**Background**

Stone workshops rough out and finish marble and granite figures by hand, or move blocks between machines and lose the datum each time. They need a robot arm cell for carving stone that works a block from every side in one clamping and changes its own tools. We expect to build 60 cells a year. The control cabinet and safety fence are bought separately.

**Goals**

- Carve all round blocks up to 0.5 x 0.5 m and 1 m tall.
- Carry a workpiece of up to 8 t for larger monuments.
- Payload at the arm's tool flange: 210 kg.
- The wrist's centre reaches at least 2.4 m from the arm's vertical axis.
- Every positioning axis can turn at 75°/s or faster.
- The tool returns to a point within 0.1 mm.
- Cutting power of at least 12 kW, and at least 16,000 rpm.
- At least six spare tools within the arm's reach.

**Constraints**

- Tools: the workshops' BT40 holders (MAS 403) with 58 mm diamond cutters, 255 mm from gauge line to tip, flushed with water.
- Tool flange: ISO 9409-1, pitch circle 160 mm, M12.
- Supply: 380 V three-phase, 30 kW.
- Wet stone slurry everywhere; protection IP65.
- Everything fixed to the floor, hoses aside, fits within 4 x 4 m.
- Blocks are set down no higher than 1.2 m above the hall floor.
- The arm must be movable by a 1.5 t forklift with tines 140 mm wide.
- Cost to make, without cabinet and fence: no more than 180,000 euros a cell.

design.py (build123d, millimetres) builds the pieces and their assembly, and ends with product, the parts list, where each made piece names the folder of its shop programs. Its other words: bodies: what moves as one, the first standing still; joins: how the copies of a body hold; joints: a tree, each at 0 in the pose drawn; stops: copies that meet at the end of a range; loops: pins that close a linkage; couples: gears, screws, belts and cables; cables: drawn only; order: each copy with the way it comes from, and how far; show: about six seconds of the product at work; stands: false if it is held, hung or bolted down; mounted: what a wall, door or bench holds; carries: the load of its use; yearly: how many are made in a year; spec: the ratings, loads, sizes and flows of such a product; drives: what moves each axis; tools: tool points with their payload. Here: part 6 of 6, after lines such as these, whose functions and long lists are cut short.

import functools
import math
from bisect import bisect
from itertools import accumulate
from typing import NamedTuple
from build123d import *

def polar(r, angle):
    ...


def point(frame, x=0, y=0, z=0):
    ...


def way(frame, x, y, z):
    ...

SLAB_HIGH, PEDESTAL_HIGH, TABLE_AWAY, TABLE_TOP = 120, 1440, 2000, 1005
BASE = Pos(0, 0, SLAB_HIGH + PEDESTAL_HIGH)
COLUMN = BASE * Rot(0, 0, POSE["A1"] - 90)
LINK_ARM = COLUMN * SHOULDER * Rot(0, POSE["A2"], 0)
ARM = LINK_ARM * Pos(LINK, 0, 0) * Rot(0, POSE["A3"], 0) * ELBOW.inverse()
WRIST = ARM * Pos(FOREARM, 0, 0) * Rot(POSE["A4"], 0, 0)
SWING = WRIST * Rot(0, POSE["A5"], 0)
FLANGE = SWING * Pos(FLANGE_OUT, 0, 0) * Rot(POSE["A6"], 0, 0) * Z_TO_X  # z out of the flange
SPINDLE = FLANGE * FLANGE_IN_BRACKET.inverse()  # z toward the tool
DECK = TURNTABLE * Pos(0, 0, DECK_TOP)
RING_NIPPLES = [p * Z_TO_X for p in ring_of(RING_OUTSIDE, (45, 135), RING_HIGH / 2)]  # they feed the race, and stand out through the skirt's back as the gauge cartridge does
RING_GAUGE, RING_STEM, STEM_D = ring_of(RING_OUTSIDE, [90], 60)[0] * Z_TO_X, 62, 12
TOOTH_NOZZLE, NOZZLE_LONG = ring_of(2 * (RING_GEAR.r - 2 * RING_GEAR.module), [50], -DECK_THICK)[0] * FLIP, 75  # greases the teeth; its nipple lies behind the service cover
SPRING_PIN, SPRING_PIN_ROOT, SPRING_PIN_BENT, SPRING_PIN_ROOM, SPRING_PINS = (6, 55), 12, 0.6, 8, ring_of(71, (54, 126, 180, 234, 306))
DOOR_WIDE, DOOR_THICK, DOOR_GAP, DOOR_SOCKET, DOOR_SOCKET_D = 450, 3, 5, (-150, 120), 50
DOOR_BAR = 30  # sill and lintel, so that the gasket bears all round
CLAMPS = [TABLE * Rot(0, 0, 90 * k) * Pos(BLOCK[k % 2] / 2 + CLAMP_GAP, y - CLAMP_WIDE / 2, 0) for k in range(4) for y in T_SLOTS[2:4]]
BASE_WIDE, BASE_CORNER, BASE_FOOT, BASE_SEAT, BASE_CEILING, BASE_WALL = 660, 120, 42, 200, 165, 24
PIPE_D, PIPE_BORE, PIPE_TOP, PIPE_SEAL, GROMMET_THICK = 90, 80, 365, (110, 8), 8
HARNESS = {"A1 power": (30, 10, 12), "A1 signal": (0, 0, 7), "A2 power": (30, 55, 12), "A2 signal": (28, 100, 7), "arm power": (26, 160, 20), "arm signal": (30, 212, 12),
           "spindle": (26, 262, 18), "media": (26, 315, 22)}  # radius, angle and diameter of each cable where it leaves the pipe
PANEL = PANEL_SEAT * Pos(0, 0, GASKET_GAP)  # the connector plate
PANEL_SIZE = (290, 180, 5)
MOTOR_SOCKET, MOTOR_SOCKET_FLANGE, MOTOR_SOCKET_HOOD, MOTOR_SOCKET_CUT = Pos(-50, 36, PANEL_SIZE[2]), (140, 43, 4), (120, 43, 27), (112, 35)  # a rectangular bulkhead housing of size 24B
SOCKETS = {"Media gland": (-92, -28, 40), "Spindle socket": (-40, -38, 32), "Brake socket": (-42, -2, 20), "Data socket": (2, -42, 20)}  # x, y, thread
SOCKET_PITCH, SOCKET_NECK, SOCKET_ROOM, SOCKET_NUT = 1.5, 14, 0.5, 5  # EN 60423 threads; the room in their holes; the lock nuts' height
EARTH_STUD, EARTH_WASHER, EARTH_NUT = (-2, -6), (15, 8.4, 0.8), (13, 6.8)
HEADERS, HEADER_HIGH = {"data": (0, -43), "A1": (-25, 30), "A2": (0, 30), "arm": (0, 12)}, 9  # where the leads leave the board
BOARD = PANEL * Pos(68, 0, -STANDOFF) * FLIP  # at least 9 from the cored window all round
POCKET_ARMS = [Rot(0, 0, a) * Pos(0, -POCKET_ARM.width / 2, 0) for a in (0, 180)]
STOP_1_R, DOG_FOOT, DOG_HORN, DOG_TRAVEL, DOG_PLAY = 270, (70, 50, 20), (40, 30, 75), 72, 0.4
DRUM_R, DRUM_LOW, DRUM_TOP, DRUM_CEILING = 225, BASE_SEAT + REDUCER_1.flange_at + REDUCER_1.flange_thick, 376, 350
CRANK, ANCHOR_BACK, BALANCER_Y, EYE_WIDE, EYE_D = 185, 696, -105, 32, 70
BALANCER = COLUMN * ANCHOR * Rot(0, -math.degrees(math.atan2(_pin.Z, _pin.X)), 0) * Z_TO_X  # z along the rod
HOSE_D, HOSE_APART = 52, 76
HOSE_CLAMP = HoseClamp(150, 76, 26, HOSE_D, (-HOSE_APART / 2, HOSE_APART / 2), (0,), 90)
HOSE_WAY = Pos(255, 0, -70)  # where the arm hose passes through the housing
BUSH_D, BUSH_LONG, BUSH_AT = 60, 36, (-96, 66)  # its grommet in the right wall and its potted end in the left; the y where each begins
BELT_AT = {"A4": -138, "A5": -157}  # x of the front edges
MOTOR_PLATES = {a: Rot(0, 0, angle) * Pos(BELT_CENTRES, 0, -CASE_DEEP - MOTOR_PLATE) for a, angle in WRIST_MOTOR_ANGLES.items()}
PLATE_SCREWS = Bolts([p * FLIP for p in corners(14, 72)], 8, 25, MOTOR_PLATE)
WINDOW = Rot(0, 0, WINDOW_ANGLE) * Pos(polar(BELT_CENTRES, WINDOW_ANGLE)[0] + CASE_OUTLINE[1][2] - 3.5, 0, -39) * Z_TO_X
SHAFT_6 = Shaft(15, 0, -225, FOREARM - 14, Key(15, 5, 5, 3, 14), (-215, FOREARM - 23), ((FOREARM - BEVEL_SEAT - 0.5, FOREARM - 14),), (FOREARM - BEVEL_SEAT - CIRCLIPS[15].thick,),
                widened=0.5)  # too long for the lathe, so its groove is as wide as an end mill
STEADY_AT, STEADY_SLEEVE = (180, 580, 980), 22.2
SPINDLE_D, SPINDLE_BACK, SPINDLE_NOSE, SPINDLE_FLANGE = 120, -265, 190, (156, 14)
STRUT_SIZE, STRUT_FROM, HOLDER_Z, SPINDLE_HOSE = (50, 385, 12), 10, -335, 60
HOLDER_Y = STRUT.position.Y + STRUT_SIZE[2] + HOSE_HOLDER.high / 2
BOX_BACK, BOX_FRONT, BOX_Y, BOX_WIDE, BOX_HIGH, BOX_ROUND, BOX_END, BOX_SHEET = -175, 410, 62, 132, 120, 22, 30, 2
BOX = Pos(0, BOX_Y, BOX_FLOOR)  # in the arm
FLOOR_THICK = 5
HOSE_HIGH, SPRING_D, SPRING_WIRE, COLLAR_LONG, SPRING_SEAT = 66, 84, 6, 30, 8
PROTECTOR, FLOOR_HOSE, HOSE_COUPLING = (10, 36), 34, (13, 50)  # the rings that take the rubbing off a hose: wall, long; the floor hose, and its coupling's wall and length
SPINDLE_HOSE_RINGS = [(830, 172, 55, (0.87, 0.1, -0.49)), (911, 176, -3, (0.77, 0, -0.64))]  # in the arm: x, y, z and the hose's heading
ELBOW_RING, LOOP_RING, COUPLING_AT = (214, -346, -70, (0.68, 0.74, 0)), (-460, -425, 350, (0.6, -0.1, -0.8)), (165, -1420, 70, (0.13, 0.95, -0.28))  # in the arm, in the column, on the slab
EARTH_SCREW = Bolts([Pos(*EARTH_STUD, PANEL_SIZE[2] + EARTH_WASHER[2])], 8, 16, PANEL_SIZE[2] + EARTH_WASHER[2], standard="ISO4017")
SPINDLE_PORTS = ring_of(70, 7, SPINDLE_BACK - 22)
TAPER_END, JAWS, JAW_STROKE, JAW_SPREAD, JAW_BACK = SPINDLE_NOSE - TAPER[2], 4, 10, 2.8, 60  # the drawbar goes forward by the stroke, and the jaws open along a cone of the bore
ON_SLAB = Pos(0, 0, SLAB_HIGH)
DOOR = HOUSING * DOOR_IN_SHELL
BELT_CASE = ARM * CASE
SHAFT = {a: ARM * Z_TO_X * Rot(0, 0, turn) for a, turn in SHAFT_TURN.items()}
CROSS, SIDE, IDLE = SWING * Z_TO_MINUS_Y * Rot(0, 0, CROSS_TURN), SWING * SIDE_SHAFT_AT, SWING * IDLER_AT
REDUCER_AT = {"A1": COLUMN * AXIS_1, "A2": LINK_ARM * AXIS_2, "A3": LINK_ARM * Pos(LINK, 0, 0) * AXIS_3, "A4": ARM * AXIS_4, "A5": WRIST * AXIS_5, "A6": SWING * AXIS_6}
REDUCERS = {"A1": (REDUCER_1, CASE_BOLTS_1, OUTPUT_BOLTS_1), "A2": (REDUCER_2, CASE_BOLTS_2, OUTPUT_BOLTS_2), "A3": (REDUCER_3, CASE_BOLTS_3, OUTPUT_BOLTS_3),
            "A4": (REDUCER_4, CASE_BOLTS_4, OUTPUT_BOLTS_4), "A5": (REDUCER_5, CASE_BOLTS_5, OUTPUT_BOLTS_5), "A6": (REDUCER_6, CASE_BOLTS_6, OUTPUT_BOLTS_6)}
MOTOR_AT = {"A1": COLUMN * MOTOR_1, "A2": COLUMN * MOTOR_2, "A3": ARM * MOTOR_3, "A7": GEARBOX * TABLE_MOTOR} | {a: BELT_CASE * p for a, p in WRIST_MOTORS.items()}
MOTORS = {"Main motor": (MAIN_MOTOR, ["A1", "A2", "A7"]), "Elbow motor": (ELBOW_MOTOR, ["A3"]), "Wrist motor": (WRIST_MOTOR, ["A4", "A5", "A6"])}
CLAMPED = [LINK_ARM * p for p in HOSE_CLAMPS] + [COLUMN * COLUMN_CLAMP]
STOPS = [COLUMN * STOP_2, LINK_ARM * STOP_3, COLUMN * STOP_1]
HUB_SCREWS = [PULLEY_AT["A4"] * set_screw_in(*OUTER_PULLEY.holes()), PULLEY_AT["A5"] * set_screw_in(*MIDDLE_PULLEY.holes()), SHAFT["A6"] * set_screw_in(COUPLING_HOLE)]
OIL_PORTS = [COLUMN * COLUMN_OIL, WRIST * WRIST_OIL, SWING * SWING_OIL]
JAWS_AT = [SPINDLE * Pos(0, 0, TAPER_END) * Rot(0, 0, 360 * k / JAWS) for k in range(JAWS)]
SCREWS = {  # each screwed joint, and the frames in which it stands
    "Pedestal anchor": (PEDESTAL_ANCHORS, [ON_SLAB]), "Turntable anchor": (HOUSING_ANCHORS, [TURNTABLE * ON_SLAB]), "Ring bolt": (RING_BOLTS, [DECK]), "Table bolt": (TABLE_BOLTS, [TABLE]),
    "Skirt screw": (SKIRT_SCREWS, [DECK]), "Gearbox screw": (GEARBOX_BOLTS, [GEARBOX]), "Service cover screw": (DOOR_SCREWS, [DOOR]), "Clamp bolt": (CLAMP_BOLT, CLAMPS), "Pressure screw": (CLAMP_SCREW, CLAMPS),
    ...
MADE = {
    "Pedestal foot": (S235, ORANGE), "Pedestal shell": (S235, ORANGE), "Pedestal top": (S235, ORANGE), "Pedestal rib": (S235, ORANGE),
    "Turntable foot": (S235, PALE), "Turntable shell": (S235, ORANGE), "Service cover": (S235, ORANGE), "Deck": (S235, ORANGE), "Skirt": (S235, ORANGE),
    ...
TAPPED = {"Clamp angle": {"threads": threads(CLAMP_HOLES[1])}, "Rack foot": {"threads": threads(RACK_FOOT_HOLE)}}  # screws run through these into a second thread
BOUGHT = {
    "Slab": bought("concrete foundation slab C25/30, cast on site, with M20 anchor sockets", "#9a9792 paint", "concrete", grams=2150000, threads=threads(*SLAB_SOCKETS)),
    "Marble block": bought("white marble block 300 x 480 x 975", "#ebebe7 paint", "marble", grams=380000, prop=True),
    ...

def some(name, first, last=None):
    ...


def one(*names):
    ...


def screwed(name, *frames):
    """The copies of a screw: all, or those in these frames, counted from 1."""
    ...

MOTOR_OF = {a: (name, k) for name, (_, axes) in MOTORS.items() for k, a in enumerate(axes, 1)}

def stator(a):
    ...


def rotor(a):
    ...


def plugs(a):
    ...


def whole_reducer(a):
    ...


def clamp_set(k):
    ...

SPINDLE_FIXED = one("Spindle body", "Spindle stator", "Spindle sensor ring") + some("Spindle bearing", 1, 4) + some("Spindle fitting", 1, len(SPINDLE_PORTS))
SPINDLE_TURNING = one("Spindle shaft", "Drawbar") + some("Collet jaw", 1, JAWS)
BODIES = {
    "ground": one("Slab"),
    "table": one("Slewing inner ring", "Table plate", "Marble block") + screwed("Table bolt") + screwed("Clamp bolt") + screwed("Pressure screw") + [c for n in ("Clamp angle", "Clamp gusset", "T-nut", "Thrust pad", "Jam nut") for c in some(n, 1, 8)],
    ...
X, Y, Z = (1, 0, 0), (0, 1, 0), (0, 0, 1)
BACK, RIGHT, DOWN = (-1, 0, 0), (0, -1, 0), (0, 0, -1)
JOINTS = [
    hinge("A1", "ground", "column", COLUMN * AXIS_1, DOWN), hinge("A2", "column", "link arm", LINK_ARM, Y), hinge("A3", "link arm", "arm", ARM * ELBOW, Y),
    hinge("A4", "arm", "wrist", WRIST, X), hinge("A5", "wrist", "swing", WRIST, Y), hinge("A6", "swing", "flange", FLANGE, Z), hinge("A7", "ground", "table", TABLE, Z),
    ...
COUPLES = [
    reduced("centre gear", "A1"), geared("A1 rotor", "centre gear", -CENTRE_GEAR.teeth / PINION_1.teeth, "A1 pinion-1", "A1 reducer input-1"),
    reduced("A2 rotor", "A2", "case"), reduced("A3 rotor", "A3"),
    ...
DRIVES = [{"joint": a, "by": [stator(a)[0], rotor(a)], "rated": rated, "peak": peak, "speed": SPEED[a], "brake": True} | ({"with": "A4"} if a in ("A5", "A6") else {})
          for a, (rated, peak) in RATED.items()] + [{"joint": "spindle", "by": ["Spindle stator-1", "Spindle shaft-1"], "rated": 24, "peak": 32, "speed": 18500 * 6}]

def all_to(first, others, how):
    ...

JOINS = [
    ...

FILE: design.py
    *all_to("Inner shaft-1", one("Mitre gear", "6202 inner ring"), "press"), *all_to("Cross shaft-1", ["Mitre gear-2", *some("6002 inner ring", 1, 2)], "press"),
    *all_to("Side shaft-1", ["Mitre gear-3", *some("6202 inner ring", 2, 3)], "press"), *all_to("Side sleeve-1", some("6202 outer ring", 2, 3), "press"),
    ["6002 outer ring-1", "Wrist cap-1", "press"], ["6002 outer ring-2", "Swing housing-1", "press"], ["6202 outer ring-4", "Idler gear-1", "press"], ["6202 inner ring-4", "Idler pin-1", "press"],
]


def put(copies, frame=None, axis=Z, travel=100):
    copies = [copies] if isinstance(copies, str) else copies
    return {"put": copies} | ({"from": way(frame, *axis), "travel": travel} if frame is not None else {})


def led(copies, frame, *moves):
    """Along several straight moves, from its place outward."""
    return {"put": [copies] if isinstance(copies, str) else copies, "path": [[round(b - a, 4) for a, b in zip(point(frame), point(frame, *m))] for m in moves]}


def drive_in(name, *frames):
    """The steps for these screws, one for each way that they point."""
    bolts, stands = SCREWS[name]
    steps = {}
    for copy, head in zip(screwed(name, *frames), bolts.heads(*[stands[k - 1] for k in frames or range(1, len(stands) + 1)])):
        steps.setdefault(tuple(round(v, 4) + 0 for v in way(head, *Z)), put([], head, Z, bolts.length + bolts.sink + 2))["put"].append(copy)
    return list(steps.values())


def drive_in_from_side(name, k=1):
    """Screws under something that stands out: each comes toward its frame's axis, and then goes in."""
    bolts, stands = SCREWS[name]
    steps = []
    for copy, head in zip(screwed(name, k), bolts.heads(stands[k - 1])):
        at = (stands[k - 1].inverse() * head).position
        out, aside = Vector(way(head, *Z)) * (bolts.length + bolts.sink + 6), Vector(way(stands[k - 1], at.X, at.Y, 0)) * 400
        steps.append(led(copy, WORLD, out, aside))
    return steps


def group(name, *steps):
    return {"group": name, "steps": list(steps)}


def bearing(name, k=1):
    return [f"{name} outer ring-{k}", f"{name} inner ring-{k}"]


def motor(a):
    return stator(a) + [rotor(a)]


def fit_reducer(a, copies=None):
    return [put(copies or whole_reducer(a), REDUCER_AT[a], Z, 180), *drive_in(f"{a} case bolt"), *[put(c, REDUCER_AT[a] * REDUCERS[a][0].port(turn), Z, 15) for c, turn in zip(plugs(a), (90, -90))]]


def fit_clamp(k):
    return [put(copy, CLAMPED[k - 1], Y) for copy in clamp_set(k)[:3]] + drive_in("Hose clamp screw", k)


def opened_collet():
    """The drawbar stands forward, and the jaws have spread."""
    moved = lambda frame, r: [round(b - a, 3) for a, b in zip(point(frame), point(frame, *polar(r, 150 / JAWS), JAW_STROKE))]
    return {"aside": {f"Collet jaw-{k}": moved(p, JAW_SPREAD) for k, p in enumerate(JAWS_AT, 1)} | {"Drawbar-1": moved(SPINDLE, 0)}}


WORLD = Location()
ORDER = [
    put("Slab-1"),
    group("pedestal", put("Pedestal top-1"), put(some("Pedestal rib", 1, 8), WORLD, DOWN, 450), put("Pedestal shell-1", WORLD, DOWN, 1400), put("Pedestal shell-2", WORLD, DOWN, 1400), put("Pedestal foot-1", WORLD, DOWN)),
    put("@pedestal", WORLD), *drive_in("Pedestal anchor"), put(one("Base pin", "Diamond pin"), WORLD),
    group("turntable housing", put("Turntable foot-1"), put("Turntable shell-1", WORLD), put(some("Door bar", 1, 2), DOOR), put("Deck-1", WORLD)), put("@turntable housing", WORLD), *drive_in("Turntable anchor"),
    led("Tooth nozzle-1", WORLD, (0, 0, -NOZZLE_LONG - DOOR_BAR - 10), (0, 300, 0)),
    group("table pinion", put("Table pinion-1"), put(some("Spring pin", 1, len(SPRING_PINS)), WORLD)),
    group("table drive", put(one("Gearbox case", "Gearbox output", "Gearbox input")), put("@table pinion", WORLD), put("Scissor gear-1", WORLD), put("Circlip 55-1", WORLD, Z, 20),
          put(motor("A7"), WORLD, DOWN), *drive_in("Main motor screw", 3)),
    led("@table drive", WORLD, (0, 0, -135), (0, 300, 0)), *drive_in("Gearbox screw"),
    group("service cover", put("Service cover-1"), put("Table socket-1", DOOR), put("M50 lock nut-1", DOOR, DOWN)), put("Door gasket-1", DOOR), put("@service cover", DOOR), put(screwed("Service cover screw"), DOOR, Z, 150),
    put(one("Slewing outer ring", "Slewing inner ring"), WORLD), *drive_in("Ring bolt"), put("Skirt-1", WORLD, Z, 200), *drive_in("Skirt screw"),
    *[put(copy, DECK * p, Z, 130) for copy, p in zip([*some("Ring nipple", 1, 2), "A7 gauge cartridge-1"], [*RING_NIPPLES, RING_GAUGE])], put("Table plate-1", WORLD), *drive_in("Table bolt"),
    group("rack", put("Rack end-1"), put(some("Rack side", 1, 2), WORLD, Y), put("Rack end-2", WORLD, Y), put("Rack top-1", WORLD), put(some("Rack foot", 1, 4), WORLD, DOWN),
          put(some("Lock nut", 1, 4), WORLD), *drive_in("Levelling screw"), put("Rack lid-1", WORLD), *drive_in("Rack lid screw"), put(some("Tool fork", 1, 8), WORLD), put(some("Fork plate", 1, 8), WORLD), *drive_in("Fork screw"),
          put("Tool holder-2", WORLD, BACK), put("Pull stud-2", WORLD)),
    put(some("Rack anchor", 1, 4), WORLD), put(some("Rack pad", 1, 4), WORLD), put("@rack", WORLD), put(some("M12 washer", 13, 16), WORLD, Z, 40), put(some("Anchor nut", 1, 4), WORLD, Z, 40),
    group("connector panel", put("Connector plate-1"), put(one("Motor socket", *SOCKETS), BASE * PANEL), *drive_in("Motor socket screw"), put(one("M40 lock nut", "M32 lock nut") + some("M20 lock nut", 1, 2), BASE * PANEL, DOWN),
          put("Earth washer-1", BASE * PANEL), *drive_in("Earth screw"), put("Earth nut-1", BASE * PANEL, DOWN), put(some("Standoff", 1, 4), BASE * BOARD),
          *drive_in("Standoff screw"), put("Resolver board-1", BASE * BOARD), *drive_in("Board screw")),
    group("base", put("Base-1"), put("Base seal-1", WORLD, DOWN), put("Stop dog-1", WORLD), put("Dog cover-1", WORLD), *drive_in("Dog cover screw")),
    group("turret", put("Column-1"), put("Stop pin-3", STOPS[2]), put("Stop buffer-3", STOPS[2]), *fit_reducer("A1"), put("Pipe seal-1", WORLD), put("@base", WORLD, DOWN), *drive_in("A1 output bolt")),
    put("@turret", WORLD), *drive_in_from_side("Base bolt"), put("Harness grommet-1", WORLD, Z, 40), put("Grommet plate-1", WORLD, Z, 40), *drive_in("Grommet plate screw"),
    put("Panel gasket-1", BASE * PANEL), put("@connector panel", BASE * PANEL), *drive_in("Connector plate screw"),
    *[step for k, p in enumerate(POCKET_ARMS, 1) for step in (group(f"pocket {k}", put(f"Pocket arm-{k}"), put(some("Pocket web", 2 * k - 1, 2 * k), BASE * p, X, 200), put(f"Fork pocket-{k}", BASE * p, X, 200)),
                                                             put(f"@pocket {k}", BASE * p, X), put(screwed("Pocket screw", k), BASE * p, X, 270))],
    group("drive 1", put(motor("A1")), put("A1 pinion-1", MOTOR_AT["A1"])), put("@drive 1", WORLD, Z, 450), *drive_in("Main motor screw", 1), put("Oil plug-1", WORLD, Z, 30), *fit_clamp(3),
    put("Stop pin-1", STOPS[0], Z, 55), put("Stop buffer-1", STOPS[0], Z, 45),
    group("link", put("Link arm-1"), *fit_reducer("A2"), *fit_reducer("A3"), put("Stop pin-2", STOPS[1]), put("Stop buffer-2", STOPS[1])),
    put("@link", COLUMN, RIGHT, 500), *drive_in("A2 output bolt"), put(motor("A2"), COLUMN, Y, 150), *drive_in("Main motor screw", 2),
    put(one("Balancer cylinder", "Balancer rod"), BALANCER, BACK, 400), put(some("Balancer pin", 1, 2), COLUMN, RIGHT, 300), put("Pin set screw-1", COLUMN), put("Pin set screw-2", LINK_ARM),
    *fit_clamp(1), *fit_clamp(2),
    group("arm", put("Arm housing-1"), put(some("A3 dowel", 1, 2), ARM, RIGHT), put(one("Case dowel", "Case diamond dowel"), ARM, BACK),
          put("Arm tube-1", ARM, X), put(some("M12 washer", 1, 12), ARM, X, 20), *drive_in("Tube bolt"), *fit_reducer("A4"), put("Hose grommet-1", ARM, RIGHT), put("Harness end-1", ARM, Y)),
    put("@arm", ARM, Y, 200), put(some("M16 washer", 1, 8), ARM, Y, 30), *drive_in("A3 output bolt"), put(motor("A3"), ARM, Y, 220), *drive_in("Elbow motor screw"),
    group("outer shaft", put("Outer shaft-1"), put("Circlip 45-2", ARM, BACK, 60), put(bearing("6009"), ARM, BACK), put("Circlip 45-1", ARM, BACK, 40), put(some("Outer key", 1, 2), SHAFT["A4"], X, 10)),
    put("@outer shaft", ARM, BACK, 1050), put("Bearing retainer-1", ARM, BACK), *drive_in("Retainer screw"), put("Outer pulley-1", ARM, BACK), put("Hub set screw-1", SHAFT["A4"], X, 20),
    group("inner shaft", put("Inner shaft-1"), *[put(bearing("6702", k) + [f"Steady sleeve-{k}"], WRIST, BACK, STEADY_AT[k - 1] - SHAFT_6.back + 10) for k in (3, 2, 1)]),
    group("middle shaft", put("Middle shaft-1"), put("Circlip 30-3", WRIST, X, 50), put(bearing("6006"), WRIST, X), put("Bevel shim-1", WRIST, X), put("Large key-2", SHAFT["A5"], X, 10), put("Bevel pinion-1", WRIST, X),
          put("Inner shaft seal-1", WRIST, X)),
    group("shafts", put("Bearing cartridge-1"), put("@middle shaft", WRIST, X, 1400), put(bearing("6006", 2), WRIST, BACK, 1150), put("Middle shaft seal-1", WRIST, BACK, 1150), put("@inner shaft", WRIST, BACK, 1450),
          put("Circlip 15-1", WRIST, X, 40), put(bearing("6202"), WRIST, X), put("Gear shim-1", WRIST, X), put("Small key-2", SHAFT["A6"], X, 10), put("Mitre gear-1", WRIST, X)),
    group("bend reducer", put(whole_reducer("A5")), put("Bevel wheel-1", WRIST, Y)),
    group("cross shaft", put("Cross shaft-1"), put("Circlip 15-2", WRIST, Y, 40), put("Small key-3", CROSS, X, 10), put("Mitre gear-2", WRIST, Y), put("Gear shim-2", WRIST, Y)),
    group("cap", put("Wrist cap-1"), put(bearing("6002"), WRIST, RIGHT)),
    group("side shaft", put("Side shaft-1"), put("Circlip 15-4", WRIST, Y, 40), put("Circlip 15-5", WRIST, RIGHT, 40), put("Side sleeve-1", WRIST, RIGHT, 120), put(bearing("6202", 2), WRIST, Y), put(bearing("6202", 3), WRIST, RIGHT),
          put("Gear shim-3", WRIST, Y), put("Gear shim-5", WRIST, RIGHT), put(some("Small key", 5, 6), SIDE, X, 10), put("Mitre gear-3", WRIST, Y)),
    group("flange reducer", put(whole_reducer("A6")), put("Mitre gear-4", SWING, BACK)),
    group("swing", put("Swing housing-1"), put("Oil plug-3", OIL_PORTS[2]), put("Idler pin-1", WRIST, RIGHT), put("@side shaft", WRIST, RIGHT, 150), *drive_in("Sleeve screw"), *fit_reducer("A6", "@flange reducer")),
    group("wrist", put("Wrist body-1"), put("Oil plug-2", OIL_PORTS[1]), put("@shafts", WRIST, BACK, 350), *fit_reducer("A5", "@bend reducer"), put("@cross shaft", WRIST, Y, 230), put("@cap", WRIST, Y), *drive_in("Cap screw"),
          put("Circlip 15-3", WRIST, RIGHT, 40)),
    put("@wrist", ARM, X, 1200), *drive_in_from_side("A4 output bolt"), put("@swing", WRIST, RIGHT, 250), *drive_in("A5 output bolt"), put(bearing("6002", 2), WRIST, RIGHT), put("Gear shim-4", WRIST, RIGHT),
    put("Small key-4", CROSS, X, 10), put(some("Swing gear", 1, 2), WRIST, RIGHT), group("idler", put("Idler gear-1"), put(bearing("6202", 4), WRIST, RIGHT)), put("@idler", WRIST, RIGHT), put("Circlip 15-6", WRIST, RIGHT, 20),
    put("Gear cover-1", WRIST, RIGHT), *drive_in("Gear cover screw"), put("Grease plug-13", WRIST, RIGHT, 15),
    put("Motor belt-1", ARM, BACK), put("Large key-1", SHAFT["A5"], X, 10), put("Middle pulley-1", ARM, BACK), put("Hub set screw-2", SHAFT["A5"], X, 20),
    put("Circlip 30-2", ARM, BACK, 50), put(bearing("6006", 3), ARM, BACK), put("Circlip 30-1", ARM, BACK, 40), put("Motor belt-2", ARM, BACK), put("Belt case-1", ARM, BACK, 150), *drive_in("Belt case screw"),
    # Each motor enters with its plate slid inward, is hooked into its belt through the window and drawn out to tension it; the moves are listed straight
    *[step for k, a in enumerate(BELT_AT, 1) for step in (group(f"drive {a}", put(motor(a)), put(f"Motor plate-{k}", ARM, X), *drive_in("Wrist motor screw", k), put(f"Motor pulley-{k}", ARM, X)), put(f"@drive {a}", ARM, BACK, 150))],
    *[led(screwed("Motor plate screw", k), BELT_CASE * p, (0, 0, -PLATE_SCREWS.length - 5), (200, 0, 0)) for k, p in enumerate(MOTOR_PLATES.values(), 1)],
    put("Window cover-1", BELT_CASE * WINDOW), *drive_in("Window screw"), put("Small key-1", SHAFT["A6"], X, 10), put("Motor spacer-1", ARM, BACK, 300),
    group("drive 6", put(motor("A6")), put("Coupling-1", ARM, X), put("Hub set screw-3", HUB_SCREWS[2], Z, 20)), put("@drive 6", ARM, BACK, 250), *drive_in("Spacer screw"),
    group("tool flange", put("Tool flange-1"), put(some("A6 dowel", 1, 2), FLANGE, DOWN), put("Flange pin-1", FLANGE)),
    put("@tool flange", FLANGE), *drive_in("A6 output bolt"), put("Spindle bracket-1", FLANGE), *drive_in_from_side("Bracket bolt"),
    put(SPINDLE_FIXED + SPINDLE_TURNING, SPINDLE, Z, 400), *drive_in("Spindle screw"),
    group("tool", put("Tool holder-1"), put("Pull stud-1", SPINDLE, DOWN), put("Diamond tool-1", SPINDLE)), put("@tool", SPINDLE, Z, 120) | opened_collet(),
    put("Hose strut-1", SPINDLE, Y), *drive_in("Strut screw"), *[put(copy, SPINDLE, Y) for copy in some("Hose holder", 1, 2) + one("Hose holder plate")], *drive_in("Holder screw"),
    group("hose box", put("Box floor-1"), put("Box end-1", ARM), put("Hose collar-1", ARM, X), put("Hose spring-1", ARM, X), put("Box end-2", ARM, X), *drive_in("Box end screw")),
    put("@hose box", ARM), *drive_in("Box floor screw"), put("Box cover-1", ARM, Z, 150), *drive_in("Box cover screw"),
    *[step for k, p in enumerate(CLAMPS, 1) for step in (put(f"T-nut-{k}", p, X, 300), group(f"clamp {k}", put(f"Clamp angle-{k}"), put(f"Clamp gusset-{k}", p, (1, 0, 1))), put(f"@clamp {k}", p, X))],
    put(screwed("Clamp bolt"), WORLD, Z, 160), *[put(f"Jam nut-{k}", p, X, 20) for k, p in enumerate(CLAMPS, 1)], *drive_in("Pressure screw"),
    *[put(f"Thrust pad-{k}", p, BACK, 20) for k, p in enumerate(CLAMPS, 1)], put("Marble block-1", WORLD, Z, 150),
]


def run(body, frame, *stations):
    """Stations (x, y, z) of a cable on one body; a fourth item is its heading there."""
    return [(body, Vector(point(frame, *s[:3])), Vector(way(frame, *s[3])) if len(s) > 3 else None) for s in stations]


def cable(d, finish, *runs):
    stations, through = [s for r in runs for s in r], []
    for k, (body, at, heading) in enumerate(stations):
        come, go = at - stations[max(k - 1, 0)][1], stations[min(k + 1, len(stations) - 1)][1] - at
        heading = heading or (come / come.length ** 2 if k else Vector()) + (go / go.length ** 2 if go.length else Vector())
        through.append([body, [round(v, 2) for v in at], [round(v, 4) for v in heading.normalized()]])
    return {"d": d, "finish": finish, "through": through}


def ring_on(hose, body, frame, station, wall, long):
    """A ring that is bought with its hose and clipped into its corrugations; it is drawn as a thick length of the hose"""
    at, heading = Vector(station[:3]), station[3]
    return cable(hose + 2 * wall, "black plastic", run(body, frame, *[(*(at + Vector(heading) * (side * long / 2)), heading) for side in (-1, 1)]))


def plugged(body, a, side):
    """The end of a lead in a motor's plug."""
    x, y, z = MOTORS[MOTOR_OF[a][0]][0].plug(side)
    return run(body, MOTOR_AT[a], (x + 14, y, z, BACK), (x, y, z, BACK))


def from_socket(name, x=0, y=0):
    at = SOCKETS.get(name, point(MOTOR_SOCKET))
    return run("ground", BASE * PANEL, (at[0] + x, at[1] + y, 0, DOWN), (at[0] + x, at[1] + y, -60, DOWN))


def from_board(x, y, heading=Z):
    return run("ground", BASE * BOARD, (x, y, HEADER_HIGH, heading), (x, y, 45, heading))


def up_the_pipe(name, side, wide, level):
    """Half a turn lies loose in the base, on this side, so that the twist of axis 1 spreads over a metre; the grommet holds the upper end."""
    r, angle, _ = HARNESS[name]
    x, y = polar(r, angle)
    under = (BASE.inverse() * COLUMN * Pos(x, y, 0)).position
    return (run("ground", BASE, (side * wide, -10, level, RIGHT), (side * wide / 2 + under.X / 2, -120, level + 8, (-side, 0, 0.2)), (under.X, under.Y, BASE_CEILING + 15, Z))
            + run("column", COLUMN, (x, y, PIPE_TOP - 10, Z), (x, y, DRUM_TOP, Z)))


def harness(name, finish, start, loop, *rest):
    return cable(HARNESS[name][2], finish, start, up_the_pipe(name, *loop), *rest)


def clamped(body, k, side, way_through=Z, offset=(0, 0), levels=(-20, 20)):
    """Through one hole of hose clamp k."""
    return run(body, CLAMPED[k - 1], *[(side * HOSE_APART / 2 + offset[0], HOSE_CLAMP.high / 2 + offset[1], z * way_through[2], way_through) for z in levels])


def into_hose(side, x):
    """The cable runs on inside the hose, where it is not drawn"""
    return clamped("column", 3, side, offset=(x, 0), levels=(-22, 0))


def out_of_hose(x, z):
    end = BUSH_AT[1] + BUSH_LONG
    return run("arm", ARM * HOSE_WAY, (x, end, z, Y), (x, end + 6, z, Y))


def spindle_lead(k, d, finish):
    (u, v, _) = SPINDLE_PORTS[k].position
    x, y = u / 2, v / 2
    return cable(d, finish, run("flange", SPINDLE, (-60, HOLDER_Y + y, HOLDER_Z + x, BACK), (-195, 130 + y, -250 + x), (-275 - x, 105 + y, -175 + x), (-310 - x, 50 + y, -175 + x), (-275 - x, 10 + y, -230 + x),
                                (-190, 5 + y, -295 - x), (-90 + u, v, -372 - u / 2, X), (u, v, SPINDLE_BACK - 32, Z), (u, v, SPINDLE_BACK, Z)))


# Electrics. The cabinet, with its main switch and fuses, is left out; its two-channel stop circuit (stop buttons, gate, enabling switch) opens the contactor of all drives and lets the brakes fall.
#   600 V DC link from 3 x 380 V 63 A: servo channels of 64 A peak for A1, A2 and A7, 40 A for A3 and 20 A for A4 to A6; a 22 kW inverter (45 A) for the spindle.
#   24 V 15 A: seven brake outputs of 1.5 A, and the two air valves. 24 V 0.5 A: the resolver board, by the data socket, which also takes its RS-485 to the cabinet. The board is coated.
#   A1, A2: three 70 A poles each of the motor socket and two of the brake socket, a lead 4 x 4 + 2 x 1 mm2 each; resolver and thermistor by a lead 4 x 2 x 0.25 to the board's J3 and J4.
#   A3 to A6: three 40 A poles each, the brake socket and J5, by the two trunks and the arm hose to its potted end, then a power lead (4 x 2.5 for A3, else 4 x 1.5, + 2 x 0.75) and a resolver lead each.
#   A7: power, brake and resolver from the cabinet, by the floor hose and the table socket.
#   Spindle: spindle socket (4 x 6 mm2, and 12 cores for thermistor, speed and tool sensors), by the dress pack.
#   Media: five tubes 8 x 6 in one sheath run unbroken through the gland and the dress pack, and are coupled outside the base: coolant in and out, flushing water,
#   sealing air (1 bar, always on) and release air (6 bar, by a valve at the cabinet that vents it while the spindle turns).
#   Earth: from the stud to the motor socket's frame, and by each lead's fourth core to its motor; bare joint faces and bolts take it on to castings, pedestal and turntable.
POWER, SIGNAL, HOSE, PALE_HOSE = "black rubber", "dark grey rubber", "black plastic", "#c4c4c0 plastic"
CABLES = [
    cable(7, SIGNAL, from_socket("Data socket"), run("ground", BASE * BOARD, (35, -20, 95)), from_board(*HEADERS["data"], DOWN)[::-1]),
    cable(5, "#9cb92c plastic", run("ground", BASE * PANEL, (*EARTH_STUD, EARTH_SCREW.thick - EARTH_SCREW.length, DOWN), (-2, 15, -42), (-2, MOTOR_SOCKET.position.Y, -SOCKET_NECK, Z))),
    cable(8, POWER, from_socket("Brake socket"), run("ground", BASE * PANEL, (-80, 4, -95), (-100, MOTOR_SOCKET.position.Y, -55, Z), (-100, MOTOR_SOCKET.position.Y, 0, Z))),  # its cores join the three power leads behind the motor socket
    harness("A1 power", POWER, from_socket("Motor socket", 26), (1, 110, 85), run("column", COLUMN, (58, -12, 480), (72, -18, 590)), plugged("column", "A1", 1)),
    harness("A1 signal", SIGNAL, from_board(*HEADERS["A1"]), (-1, 110, 85), run("column", COLUMN, (8, -24, 480), (16, -56, 590)), plugged("column", "A1", -1)),
    harness("A2 power", POWER, from_socket("Motor socket", 0), (1, 135, 85), run("column", COLUMN, (40, 40, 520), (75, 120, 620), (95, 280, 665)), plugged("column", "A2", 1)),
    harness("A2 signal", SIGNAL, from_board(*HEADERS["A2"]), (-1, 125, 70), run("column", COLUMN, (24, 48, 500), (56, 120, 590), (85, 280, 615)), plugged("column", "A2", -1)),
    harness("arm power", POWER, from_socket("Motor socket", -32), (1, 155, 62), run("column", COLUMN, (-24, -56, 434, RIGHT)), into_hose(-1, -9)),
    harness("arm signal", SIGNAL, from_board(*HEADERS["arm"]), (-1, 140, 55), run("column", COLUMN, (-10, -70, 428, RIGHT)), into_hose(-1, 11)),
    harness("spindle", POWER, from_socket("Spindle socket"), (1, 160, 38), run("column", COLUMN, (20, -72, 426, (0.55, -1, 0))), into_hose(1, -10)),
    harness("media", PALE_HOSE, from_socket("Media gland"), (1, 135, 38), run("column", COLUMN, (50, -74, 434, (0.45, -1, 0))), into_hose(1, 10)),
    cable(HOSE_D, HOSE, clamped("column", 3, -1), run("column", COLUMN, (-80, -330, 485), (-275, -345, 650), (-510, -345, 565), (-480, -350, 340), (-150, -380, 325), (75, -380, 450)),  # the arm hose
          clamped("link arm", 1, 1, DOWN), clamped("link arm", 2, 1, DOWN), run("link arm", LINK_ARM, (967, -393, -38, (0.83, -0.56, 0)), (1111, -429, -98, (0.73, 0.18, -0.67))),
          run("arm", ARM, ELBOW_RING, (255, -240, -70, Y)), run("arm", ARM * HOSE_WAY, (0, BUSH_AT[0], 0, Y), (0, BUSH_AT[1] + BUSH_LONG / 2, 0, Y))),
    cable(HOSE_D, HOSE, clamped("column", 3, 1), run("column", COLUMN, (-20, -370, 495), (-280, -400, 665), (-490, -405, 555), LOOP_RING, (-150, -435, 328), (45, -405, 490)),  # the dress pack
          clamped("link arm", 1, -1, DOWN), clamped("link arm", 2, -1, DOWN), run("link arm", LINK_ARM, (995, -370, 100), (1030, -320, 190), (1020, -245, 260)),
          run("arm", ARM, (-465, -70, -255), (-640, 75, -105), (-510, 110, 160)), run("arm", ARM * BOX, (BOX_BACK - 40, 0, FLOOR_THICK + HOSE_HIGH, X), (BOX_BACK + BOX_END, 0, FLOOR_THICK + HOSE_HIGH, X))),
    cable(SPINDLE_HOSE, HOSE, run("arm", ARM * BOX, (BOX_BACK + BOX_END, 0, FLOOR_THICK + HOSE_HIGH, X), (BOX_FRONT, 0, FLOOR_THICK + HOSE_HIGH, X)), run("arm", ARM, (600, 110, 155), *SPINDLE_HOSE_RINGS),
          run("wrist", WRIST, (-160, 135, 135), (60, 185, 45)), run("flange", SPINDLE, (20, HOLDER_Y, HOLDER_Z, BACK), (-60, HOLDER_Y, HOLDER_Z, BACK))),
    *[spindle_lead(k, *lead) for k, lead in enumerate([(14, POWER), (8, PALE_HOSE), (8, PALE_HOSE), (8, SIGNAL), (8, PALE_HOSE), (8, PALE_HOSE), (8, PALE_HOSE)])],
    *[lead for side, d, finish in ((1, 10, POWER), (-1, 7, SIGNAL)) for lead in (
        cable(d, finish, out_of_hose(-16, -6 * side), run("arm", ARM, (205, 160, -85 - 14 * side)), plugged("arm", "A3", side)),
        cable(d, finish, out_of_hose(-2, -6 * side), run("arm", ARM, (205, 150 + 6 * side, -160), (-20, 128 + 6 * side, -250), (-320, 110 + 17 * side, -222)), plugged("arm", "A4", side)),
        cable(d, finish, out_of_hose(12, -6 * side), run("arm", ARM, (222, 150 + 6 * side, -172), (-60, 96 + 6 * side, -272), (-330, 20 + 18 * side, -312)), plugged("arm", "A5", side)),
        cable(d, finish, out_of_hose(6 * side + 4, -18), run("arm", ARM, (236, 146 + 6 * side, -186), (-60, 104 + 6 * side, -286), (-380, 62 + 8 * side, -290), (-452, 8 + 18 * side, -200)), plugged("arm", "A6", side)),
        cable(d + 2, finish, run("ground", DOOR, (DOOR_SOCKET[0] + 8 * side, DOOR_SOCKET[1], DOOR_THICK - PANEL_SIZE[2], DOWN), (DOOR_SOCKET[0] + 8 * side, DOOR_SOCKET[1], -20, DOWN), (-215, 150, -105 + 27 * side)), plugged("ground", "A7", side)))],

    cable(FLOOR_HOSE, "#8b8884 plastic", run("ground", DOOR, (*DOOR_SOCKET, DOOR_THICK + PANEL_SIZE[2], Z), (*DOOR_SOCKET, 60, Z)),  # the floor hose
          run("ground", ON_SLAB, COUPLING_AT, (210, -1190, 22), (360, -960, 18), (610, -640, 18), (815, -205, 18), (975, 255, 20), (1100, 600, -8), (1205, 885, 60 - SLAB_HIGH), (1277, 1147, 18 - SLAB_HIGH), (1408, 1427, 18 - SLAB_HIGH))),
    *[ring_on(SPINDLE_HOSE, "arm", ARM, station, *PROTECTOR) for station in SPINDLE_HOSE_RINGS], ring_on(HOSE_D, "arm", ARM, ELBOW_RING, *PROTECTOR),
    ring_on(HOSE_D, "column", COLUMN, LOOP_RING, *PROTECTOR), ring_on(FLOOR_HOSE, "ground", ON_SLAB, COUPLING_AT, *HOSE_COUPLING),
]

product = {
    "name": "Seven-axis stone carving robot cell",
    "yearly": 60,
    "pieces": {name: {"folder": name.lower().replace(" ", "_"), "material": material, "finish": finish} | TAPPED.get(name, {}) for name, (material, finish) in MADE.items()} | BOUGHT,
    "bodies": BODIES,
    "joins": JOINS,
    "joints": JOINTS,
    "loops": [{"between": ["balancer rod", "link arm"], "at": point(LINK_ARM, 0, BALANCER_Y, CRANK), "axis": way(LINK_ARM, *Y)}],
    "couples": COUPLES,
    "stops": [{"joint": "stop dog", "at": at, "between": ["Stop dog-1", "Base-1"]} for at in (-DOG_TRAVEL, DOG_TRAVEL)],
    "drives": DRIVES,
    "tools": [{"on": "Tool flange-1", "at": point(FLANGE), "payload_kg": 210}],
    "cables": CABLES,
    "order": ORDER,
    "show": [
        {"move": {"A1": 8, "spindle": 720}, "seconds": 0.8},
        {"move": {"A7": 180, "A2": -12, "A3": -6, "A5": 12, "spindle": 2160}, "seconds": 1.6},
        {"move": {"A1": 0, "A2": 0, "A3": 0, "A5": 0, "spindle": 3600}, "seconds": 1.2},
        {"move": {"A2": 6, "A3": -2, "A4": -4, "spindle": 5040}, "seconds": 1},
        {"move": {"A1": 45, "A2": -18, "A3": -12, "A4": 70, "A5": -10, "A6": -25, "A7": 360}, "seconds": 1.8},
    ],
    "carries": [{"on": ["Table plate-1"], "newtons": 78500}],
    "stands": False,
    "mounted": ["Slab-1", *some("Rack anchor", 1, 4), *some("Rack pad", 1, 4)],  # the anchors draw the rack and its pads down on the floor
    # grams: an estimate; arm 1100 kg, spindle and hose box 55, pedestal 750, turntable 800, rack 200, slab 2150; the block is not counted
    "spec": {"grams": 5055000, "volts": 380, "watts": 30000, "ip": 65, "mates": [["Tool flange-1", "PCD 160"]]},
}
